We build food conveyors with open-grid stainless belts, driven by a drum motor: a roller with its motor and gears sealed inside. We need a toothed drive sprocket that slides over the drum's smooth shell and drives the belt without slip.

1. Volume: about 400 a year, in lots of 50. Three sit on each drum under a 300 mm wide belt.
2. Drum: the stainless shell is 126.3 mm in diameter at 20 °C. At each position, all in one line, a loose, square-ended steel key, 12 x 8 x 40 mm with 0.4 mm broken edges, lies along a pocket 3 mm deep and stands 5 mm proud.
3. Belt: flat-wire, 9.5 mm thick, 13.5 mm pitch, cells 14.25 mm across, wrapped half round the drum.
4. Existing beds need the belt's top face at 86 ± 1 mm from the drum axis. Nothing may stand above that face.
5. Load: up to 380 N of belt pull on each sprocket, in either direction, at 0.3 m/s.
6. Each position offers 65 mm along the drum, including movement. The sprocket must follow the belt at least 2.5 mm each way with full drive.
7. There are no side guides. The set of three must keep the belt within 8 mm of centre either way.
8. Environment: 4 °C chill room, wash-down to 45 °C with chlorinated foam. Food-contact material, no lubricant.
9. Cleaners must remove it by hand with the belt open. No small fasteners that could fall into food. At most 400 g each.
10. The three must line up tooth for tooth, whichever way round each is fitted.
11. Price aim: 45 euros each, with no more than 1,500 euros for tooling.
12. The maker is a small plastics machining shop. Its mill has three axes and no indexer.

# The design

**What the drum and belt ask for**

1. **Torque.** The belt's mid-thickness will run at a radius of about 81.5 mm, so 380 N gives 380 x 0.0815 = 31 N m. It can act either way, so flanks and key walls must be symmetrical.

2. **Temperature.** A plastic sprocket grows and shrinks far more than the steel shell. The fit must work at 4 °C and at 45 °C.

**One ring, lifted off whole**

3. **A closed ring at each position.** A split ring would fit with the drum in place, but it needs screws over food and leaves a joint to clean. A one-piece ring has no fasteners and slides off by hand. The cost is that it only comes off over the drum's end, so the drum must first leave its brackets.

4. **Natural UHMW polyethylene, food grade.** It runs on wet steel without lubricant and withstands the foam. Acetal is stronger and expands less, but chlorinated cleaners attack it. The same solid ring in stainless steel would weigh about 2.5 kg. The price of UHMW-PE is low strength: it yields at about 20 MPa, and I allow 5 MPa for lasting load.

5. **Machined, not moulded.** A mould does not fit in 1,500 euros, the 12.7 mm wall is too thick for one, and this plastic hardly flows. Heavy tube, about 180 mm over 120 mm, serves the price aim: it holds little more than half the material of a solid bar.

**Matching the belt**

6. **38 teeth.** Bed height settles this. At 13.5 mm pitch, 37 teeth put the belt's top face at about 84.3 mm from the axis and 39 at about 88.6 mm. Both miss 86 ± 1 mm. With 38 teeth and a root diameter of 153.5 mm, the face is at 76.75 + 9.5 = 86.25 mm.

7. **Pitch set slightly short when cool.** The ring's pitch is 163 x sin(180°/38) = 13.46 mm at 20 °C. It grows to about 13.52 mm at 45 °C, so it passes through the belt's 13.5 mm within the working range.

8. **Two rows, 28.5 mm apart.** If one tooth in a row takes that row's whole share, it carries 190 N. The load acts 3.7 mm above the top of the root radius, where the tooth is 7.1 x 8.5 mm: 190 x 3.7 x 6 / (8.5 x 7.1²) = 9.8 MPa. A single row would double that to the yield point. Three rows at this spacing would make the ring 79.3 mm wide, beyond the 65 mm position. The spacing is two belt cells, which leaves a plain band 17.8 mm wide between the rounded feet of the rows for rinsing.

9. **Blunt pyramid teeth.** The gap is 5.8 mm wide just above its root radii and opens to 11.4 mm between tips, so a cross rod can enter and slide down. The sides taper 9°, from 9 mm at the foot to 6.1 mm at the tip, and steer the tooth into its cell. The tip diameter is 170.5 mm, which keeps the tips about 0.7 mm below the belt's top face, even at mid-link where the belt dips. At 171.5 mm only about 0.15 mm would be left there when hot.

10. **Root lands 0.55 mm proud of the sleeve.** The end mill can then pass the finished 152.4 mm rims without marking them.

**Turning with the drum, yet free to slide**

11. **Bore 127 mm.** This clears the shell by 0.7 mm at 20 °C. With expansion of 0.2 mm per metre per degree for the plastic and 0.016 for the steel, the clearance is 0.33 mm at 4 °C and 1.3 mm at 45 °C. A clearance of 0.3 mm at 20 °C would be gone in the chill room. A shrink fit would need no key, but could not be removed by hand.

12. **A stopped keyway.** A through slot would carry the torque but let the belt wander. This keyway is 46 mm long for a 40 mm key, which gives 3 mm of travel each way with the whole key inside. A 4.8 mm closed end completes the 50.8 mm width. The outer rings are fitted with closed ends outward. If the belt drifts right, the left ring meets its key and stops it, and the reverse.

13. **Keyway section 12.3 x 6.5 mm, corners R2.5.** Side play is 0.3 mm. The straight wall is 4.3 mm high at a mean radius of 65.4 mm, so the key force is 31 / 0.0654 = 474 N and the pressure 474 / (4.3 x 40) = 2.8 MPa. The rounded corners limit the key's rise to about 0.6 mm plus the ring's play, which holds it in its 3 mm pocket as long as the ring does not flex much.

14. **Keyway centred under a tooth.** The ring is then symmetrical about the keyway, and the teeth line up when it is turned end for end. The thinnest wall over the keyway is 6.1 mm. If it carried the whole key force in tension, the stress would be 474 / (6.1 x 46) = 1.7 MPa.

**Making it without an indexer**

1. Saw a blank from the tube.
2. On the lathe, face, bore, and turn the rims, middle band and two tapered ridges in one chucking, so that the tooth tips run true to the bore. Part off.
3. Hold the whole ridges lightly in soft jaws, face to width and round the edges to R1.5.
4. Lay the ring flat on the mill, keyway end up. Mill the near row's 38 gaps with a 3 mm cutter, which suits the R1.6 root corners. All flanks are parallel to the axis, so three axes are enough.
5. In the same set-up, drill the keyway corners 5 mm, then mill the slot with a long 8 mm cutter and scrape off the 0.1 mm ridges it leaves beside the holes. The depth is 46 / 8 = 5.75 diameters.
6. Turn the ring over onto a tenon that fits the keyway, and mill the second row. Reaching it from the first end would take 44 mm, nearly 15 cutter diameters. From its own end it takes 16 mm.
7. Trim burrs, wash, and gauge at 20 °C.

Nothing is bought except tube. The keys belong to the drum.

**Fitting three to a drum**

1. Isolate the motor, disconnect its cable, take the drum out of its brackets and clean the shell.
2. Lay only the middle key in its pocket. Slide the middle ring on, open end of the keyway first, until it meets the key, then draw it back 3 mm.
3. Fit each outer key and ring the same way, from its own end of the drum.
4. Refit the drum, wrap and close the belt, then run slowly and listen for clicking.

**Check against the brief**

- **1, volume:** not shown. Stock tube and standard cutters suit eight lots of 50, and no mould is needed, but the machine time for 76 tooth gaps a ring must still be worked out with the shop.
- **2, drum fit:** met, with 0.33 to 1.3 mm clearance from 4 to 45 °C.
- **3, belt mesh:** to be tested on a belt sample. At 4 °C the pitch difference adds up to about 1.5 mm over 19 teeth, which the sloping flanks must absorb. A belt of exactly 12.7 mm pitch will not mesh.
- **4, belt height:** missed when hot. From 4 to 20 °C a rigid ring keeps the face at 85.5 to 86.6 mm, with play and the dip between rods. At 45 °C it is at 86.6 mm with the ring centred, and the key can push the ring up by its 0.64 mm of radial play, to about 87.3 mm. Roots 0.3 mm lower would just cure it, but raise the pitch difference at 4 °C to about 2.4 mm over 19 teeth, so I ask the buyer whether the beds can take 87.3 mm during wash-down. Tips below the face: met. At 45 °C they reach 85.25 x 1.005 = 85.68 mm, while the face at mid-link is at 86.63 - 0.28 = 86.35 mm, and play moves both together.
- **5, load:** to be tested. Key pressure is 2.8 MPa with the whole key engaged, or about 3.3 MPa at 45 °C with all the play at the key. The ring also flexes and lifts at the key once a turn. After creep, I estimate that contact could fall to 1.7 mm when hot, briefly giving 7 MPa, or 8.1 MPa with the ring 8.4 mm towards its closed end, where it covers only 34.6 mm of key. A tooth that takes its row's whole pull sees 9.8 MPa, above my lasting limit; shared over the first few teeth, it should be under 4 MPa, but the pitch difference at 4 °C works against sharing. Before the test, I must work out the sharing and the key contact, cold and hot. If either stays above 5 MPa, the teeth must be wider, or the buyer asked for a taller key and the keyway deepened to suit.
- **6, room and travel:** travel is met, 3 mm each way with the whole key engaged, which takes 56.8 mm. Towards its closed end only the belt holds a ring, after at most 5.7 + 2.7 = 8.4 mm, so the worst case takes 50.8 + 3 + 8.4 = 62.2 mm. Of this, 36.2 mm lies on the closed side of the key's centre, so the room is met only if the key sits at least 3.7 mm off the middle of its 65 mm, away from that side. The buyer must confirm where the pockets lie; if it is elsewhere, the ring's width and the tooth play must be worked out again.
- **7, tracking:** about 5.7 mm either way: 3 mm of travel plus up to 2.7 mm between tooth and cell. This meets the 8 mm only if a centred belt finds the outer rings within 2.3 mm of mid-travel, which depends on the pocket spacing. If the buyer's spacing doesn't suit the cells, the keyway's closed end must move.
- **8, environment:** met by the material for food contact, foam and dry running. Debris packed in the roots can still make the belt jump, so they must be rinsed.
- **9, removal and mass:** removal with only the belt open is missed, since the drum must also come out of its brackets. The buyer must say whether the drum may come out at each cleaning, as rinsing in place would leave dirt under the bore and in the keyway's closed end; if not, the ring must be split, with captive fasteners, which adds cost and a joint to clean. Fasteners and mass are met: none, and 290 g.
- **10, alignment:** met by the keyway under a tooth, apart from the 0.3 mm side play at each key.
- **11, price:** not costed. Tube stock, standard cutters and a simple tenon fixture serve it. The shop must quote for a lot of 50 and for the fixture; above 45 euros each or 1,500 euros for tooling, the machining must be simplified.
- **12, shop:** met with a saw, a lathe and a three-axis mill.

The model below is still the ring as described, with none of these changes made. Its release waits for the buyer's answers on belt height, pocket places and removal, for the shop's quote, and for the sums and tests of belt mesh and load, since each can alter the ring.

design.py (build123d, millimetres) builds the pieces and their assembly, and ends with product, the parts list, where each made piece names the folder of its shop programs. Its other words: order: each copy with the way it comes from, and how far; part_of: the larger machine; yearly: how many are made in a year; spec: the ratings, loads, sizes and flows of such a product.

FILE: design.py
"""Drum motor drive sprocket: one sleeve with two rows of teeth for a nominal 1/2 x 1/2 in flat-wire belt."""
from math import radians, tan

from build123d import *


MATERIAL = "UHMW-PE"  # natural food grade

# Sleeve
BORE_D = 127
SHELL_D = 126.3  # the drum as finished for sprockets; the ring slides on it also at 4 C
SLEEVE_D = 152.4
WIDTH = 50.8
EDGE_R = 1.5

# Rows
TIP_D = 170.5  # stays below the belt's top face at mid-link, also when hot
ROW_PITCH = 28.5  # two cells of the belt
ROW_BASE = 9
SIDE_ANGLE = 9
FOOT_R = 1

# Teeth
TEETH = 38
BELT_PITCH = 13.5  # true pitch of the belt, 9.5 thick, that lies over the root lands
ROOT_D = 153.5  # the root lands stand just proud of the sleeve
ROOT_GAP = 5
FLANK_ANGLE = 21
ROOT_R = 1.6  # an end mill rounds the root corners

# The drum has one loose, square-ended key of DIN 6880 key steel for each ring. It is laid in its pocket just before
# that ring goes on, so that a ring passes only empty pockets on the way to its lane
KEY_WIDTH, KEY_HEIGHT, KEY_LENGTH = 12, 8, 40
KEY_POCKET = 3  # depth in the shell; the key stands 5 proud

# Stopped keyway under a tooth, open to the lower face. The outer rings go on from opposite ends of the drum:
# their closed ends stop the belt both ways, and the belt keeps every ring on its key
FLOAT = 3  # each way along the drum
KEYWAY_WIDTH = KEY_WIDTH + 0.3
KEYWAY_LENGTH = KEY_LENGTH + 2 * FLOAT
KEYWAY_DEPTH = KEY_HEIGHT - KEY_POCKET + 1.5
KEYWAY_R = 2.5  # the corners keep the key down in its pocket

WALL = (SLEEVE_D - BORE_D) / 2
ROW_HEIGHT = (TIP_D - SLEEVE_D) / 2
TOOTH_ANGLE = 360 / TEETH


def make_sprocket():
    with BuildSketch() as gap:
        mouth = ROOT_GAP + 2 * ROW_HEIGHT * tan(radians(FLANK_ANGLE))
        Trapezoid(mouth, ROW_HEIGHT, 90 - FLANK_ANGLE, rotation=90)
        fillet(gap.vertices().group_by(Axis.X)[0], ROOT_R)

    with BuildPart() as sprocket:
        # Sleeve with two tapered ridges
        with BuildSketch(Plane.XZ) as section:
            with Locations(((BORE_D + WALL) / 2, 0)):
                RectangleRounded(WALL, WIDTH, EDGE_R)
            with Locations(((SLEEVE_D + ROW_HEIGHT) / 2, 0)), GridLocations(0, ROW_PITCH, 1, 2):
                Trapezoid(ROW_BASE, ROW_HEIGHT, 90 - SIDE_ANGLE, rotation=-90)
            feet = section.vertices().group_by(Axis.X)[-2].sort_by(Axis.Y)[1:-1]
            fillet(feet, FOOT_R)
        revolve(axis=Axis.Z)

        # Tooth gaps, in line through both ridges
        with BuildSketch():
            with PolarLocations((ROOT_D + ROW_HEIGHT) / 2, TEETH):
                add(gap.sketch)
        extrude(amount=WIDTH / 2, both=True, mode=Mode.SUBTRACT)

        # Keyway
        with BuildSketch(Plane.XY.offset(-WIDTH / 2)):
            with Locations((0, -BORE_D / 2)):
                RectangleRounded(KEYWAY_WIDTH, 2 * KEYWAY_DEPTH, KEYWAY_R)
        extrude(amount=KEYWAY_LENGTH, mode=Mode.SUBTRACT)
    return sprocket.part


if __name__ == "__main__":
    assembly = Compound(children=[
        Location((0, 0, WIDTH / 2), (0, 0, TOOTH_ANGLE / 2)) * make_sprocket(),  # Sprocket-1
    ])

product = {
    "name": "Drum motor drive sprocket",
    "yearly": 400,
    "part_of": "drum motor",  # in use it turns with the drum and the belt keeps it in its lane; no joint
    "pieces": {"Sprocket": {"folder": "sprocket", "material": MATERIAL, "finish": "white plastic"}},
    "order": [{"put": ["Sprocket-1"]}],
    "spec": {
        "size": [TIP_D, TIP_D, WIDTH],
        "grams": 290,
        "mates": [["Sprocket-1", f"drum shell {SHELL_D}"],
                  ["Sprocket-1", f"loose key {KEY_WIDTH} x {KEY_HEIGHT} x {KEY_LENGTH} in a pocket {KEY_POCKET} deep"],
                  ["Sprocket-1", f"flat-wire belt of {BELT_PITCH} pitch, cells {ROW_PITCH / 2} across"]],
        # Belt pull for about 30 N m, on one tooth of each row
        "loads": [{"on": "Sprocket-1", "newtons": 190, "way": [0, 1, 0], "at": [(ROOT_D + TIP_D) / 4, 0, z]}
                  for z in ((WIDTH - ROW_PITCH) / 2, (WIDTH + ROW_PITCH) / 2)],
    },
}
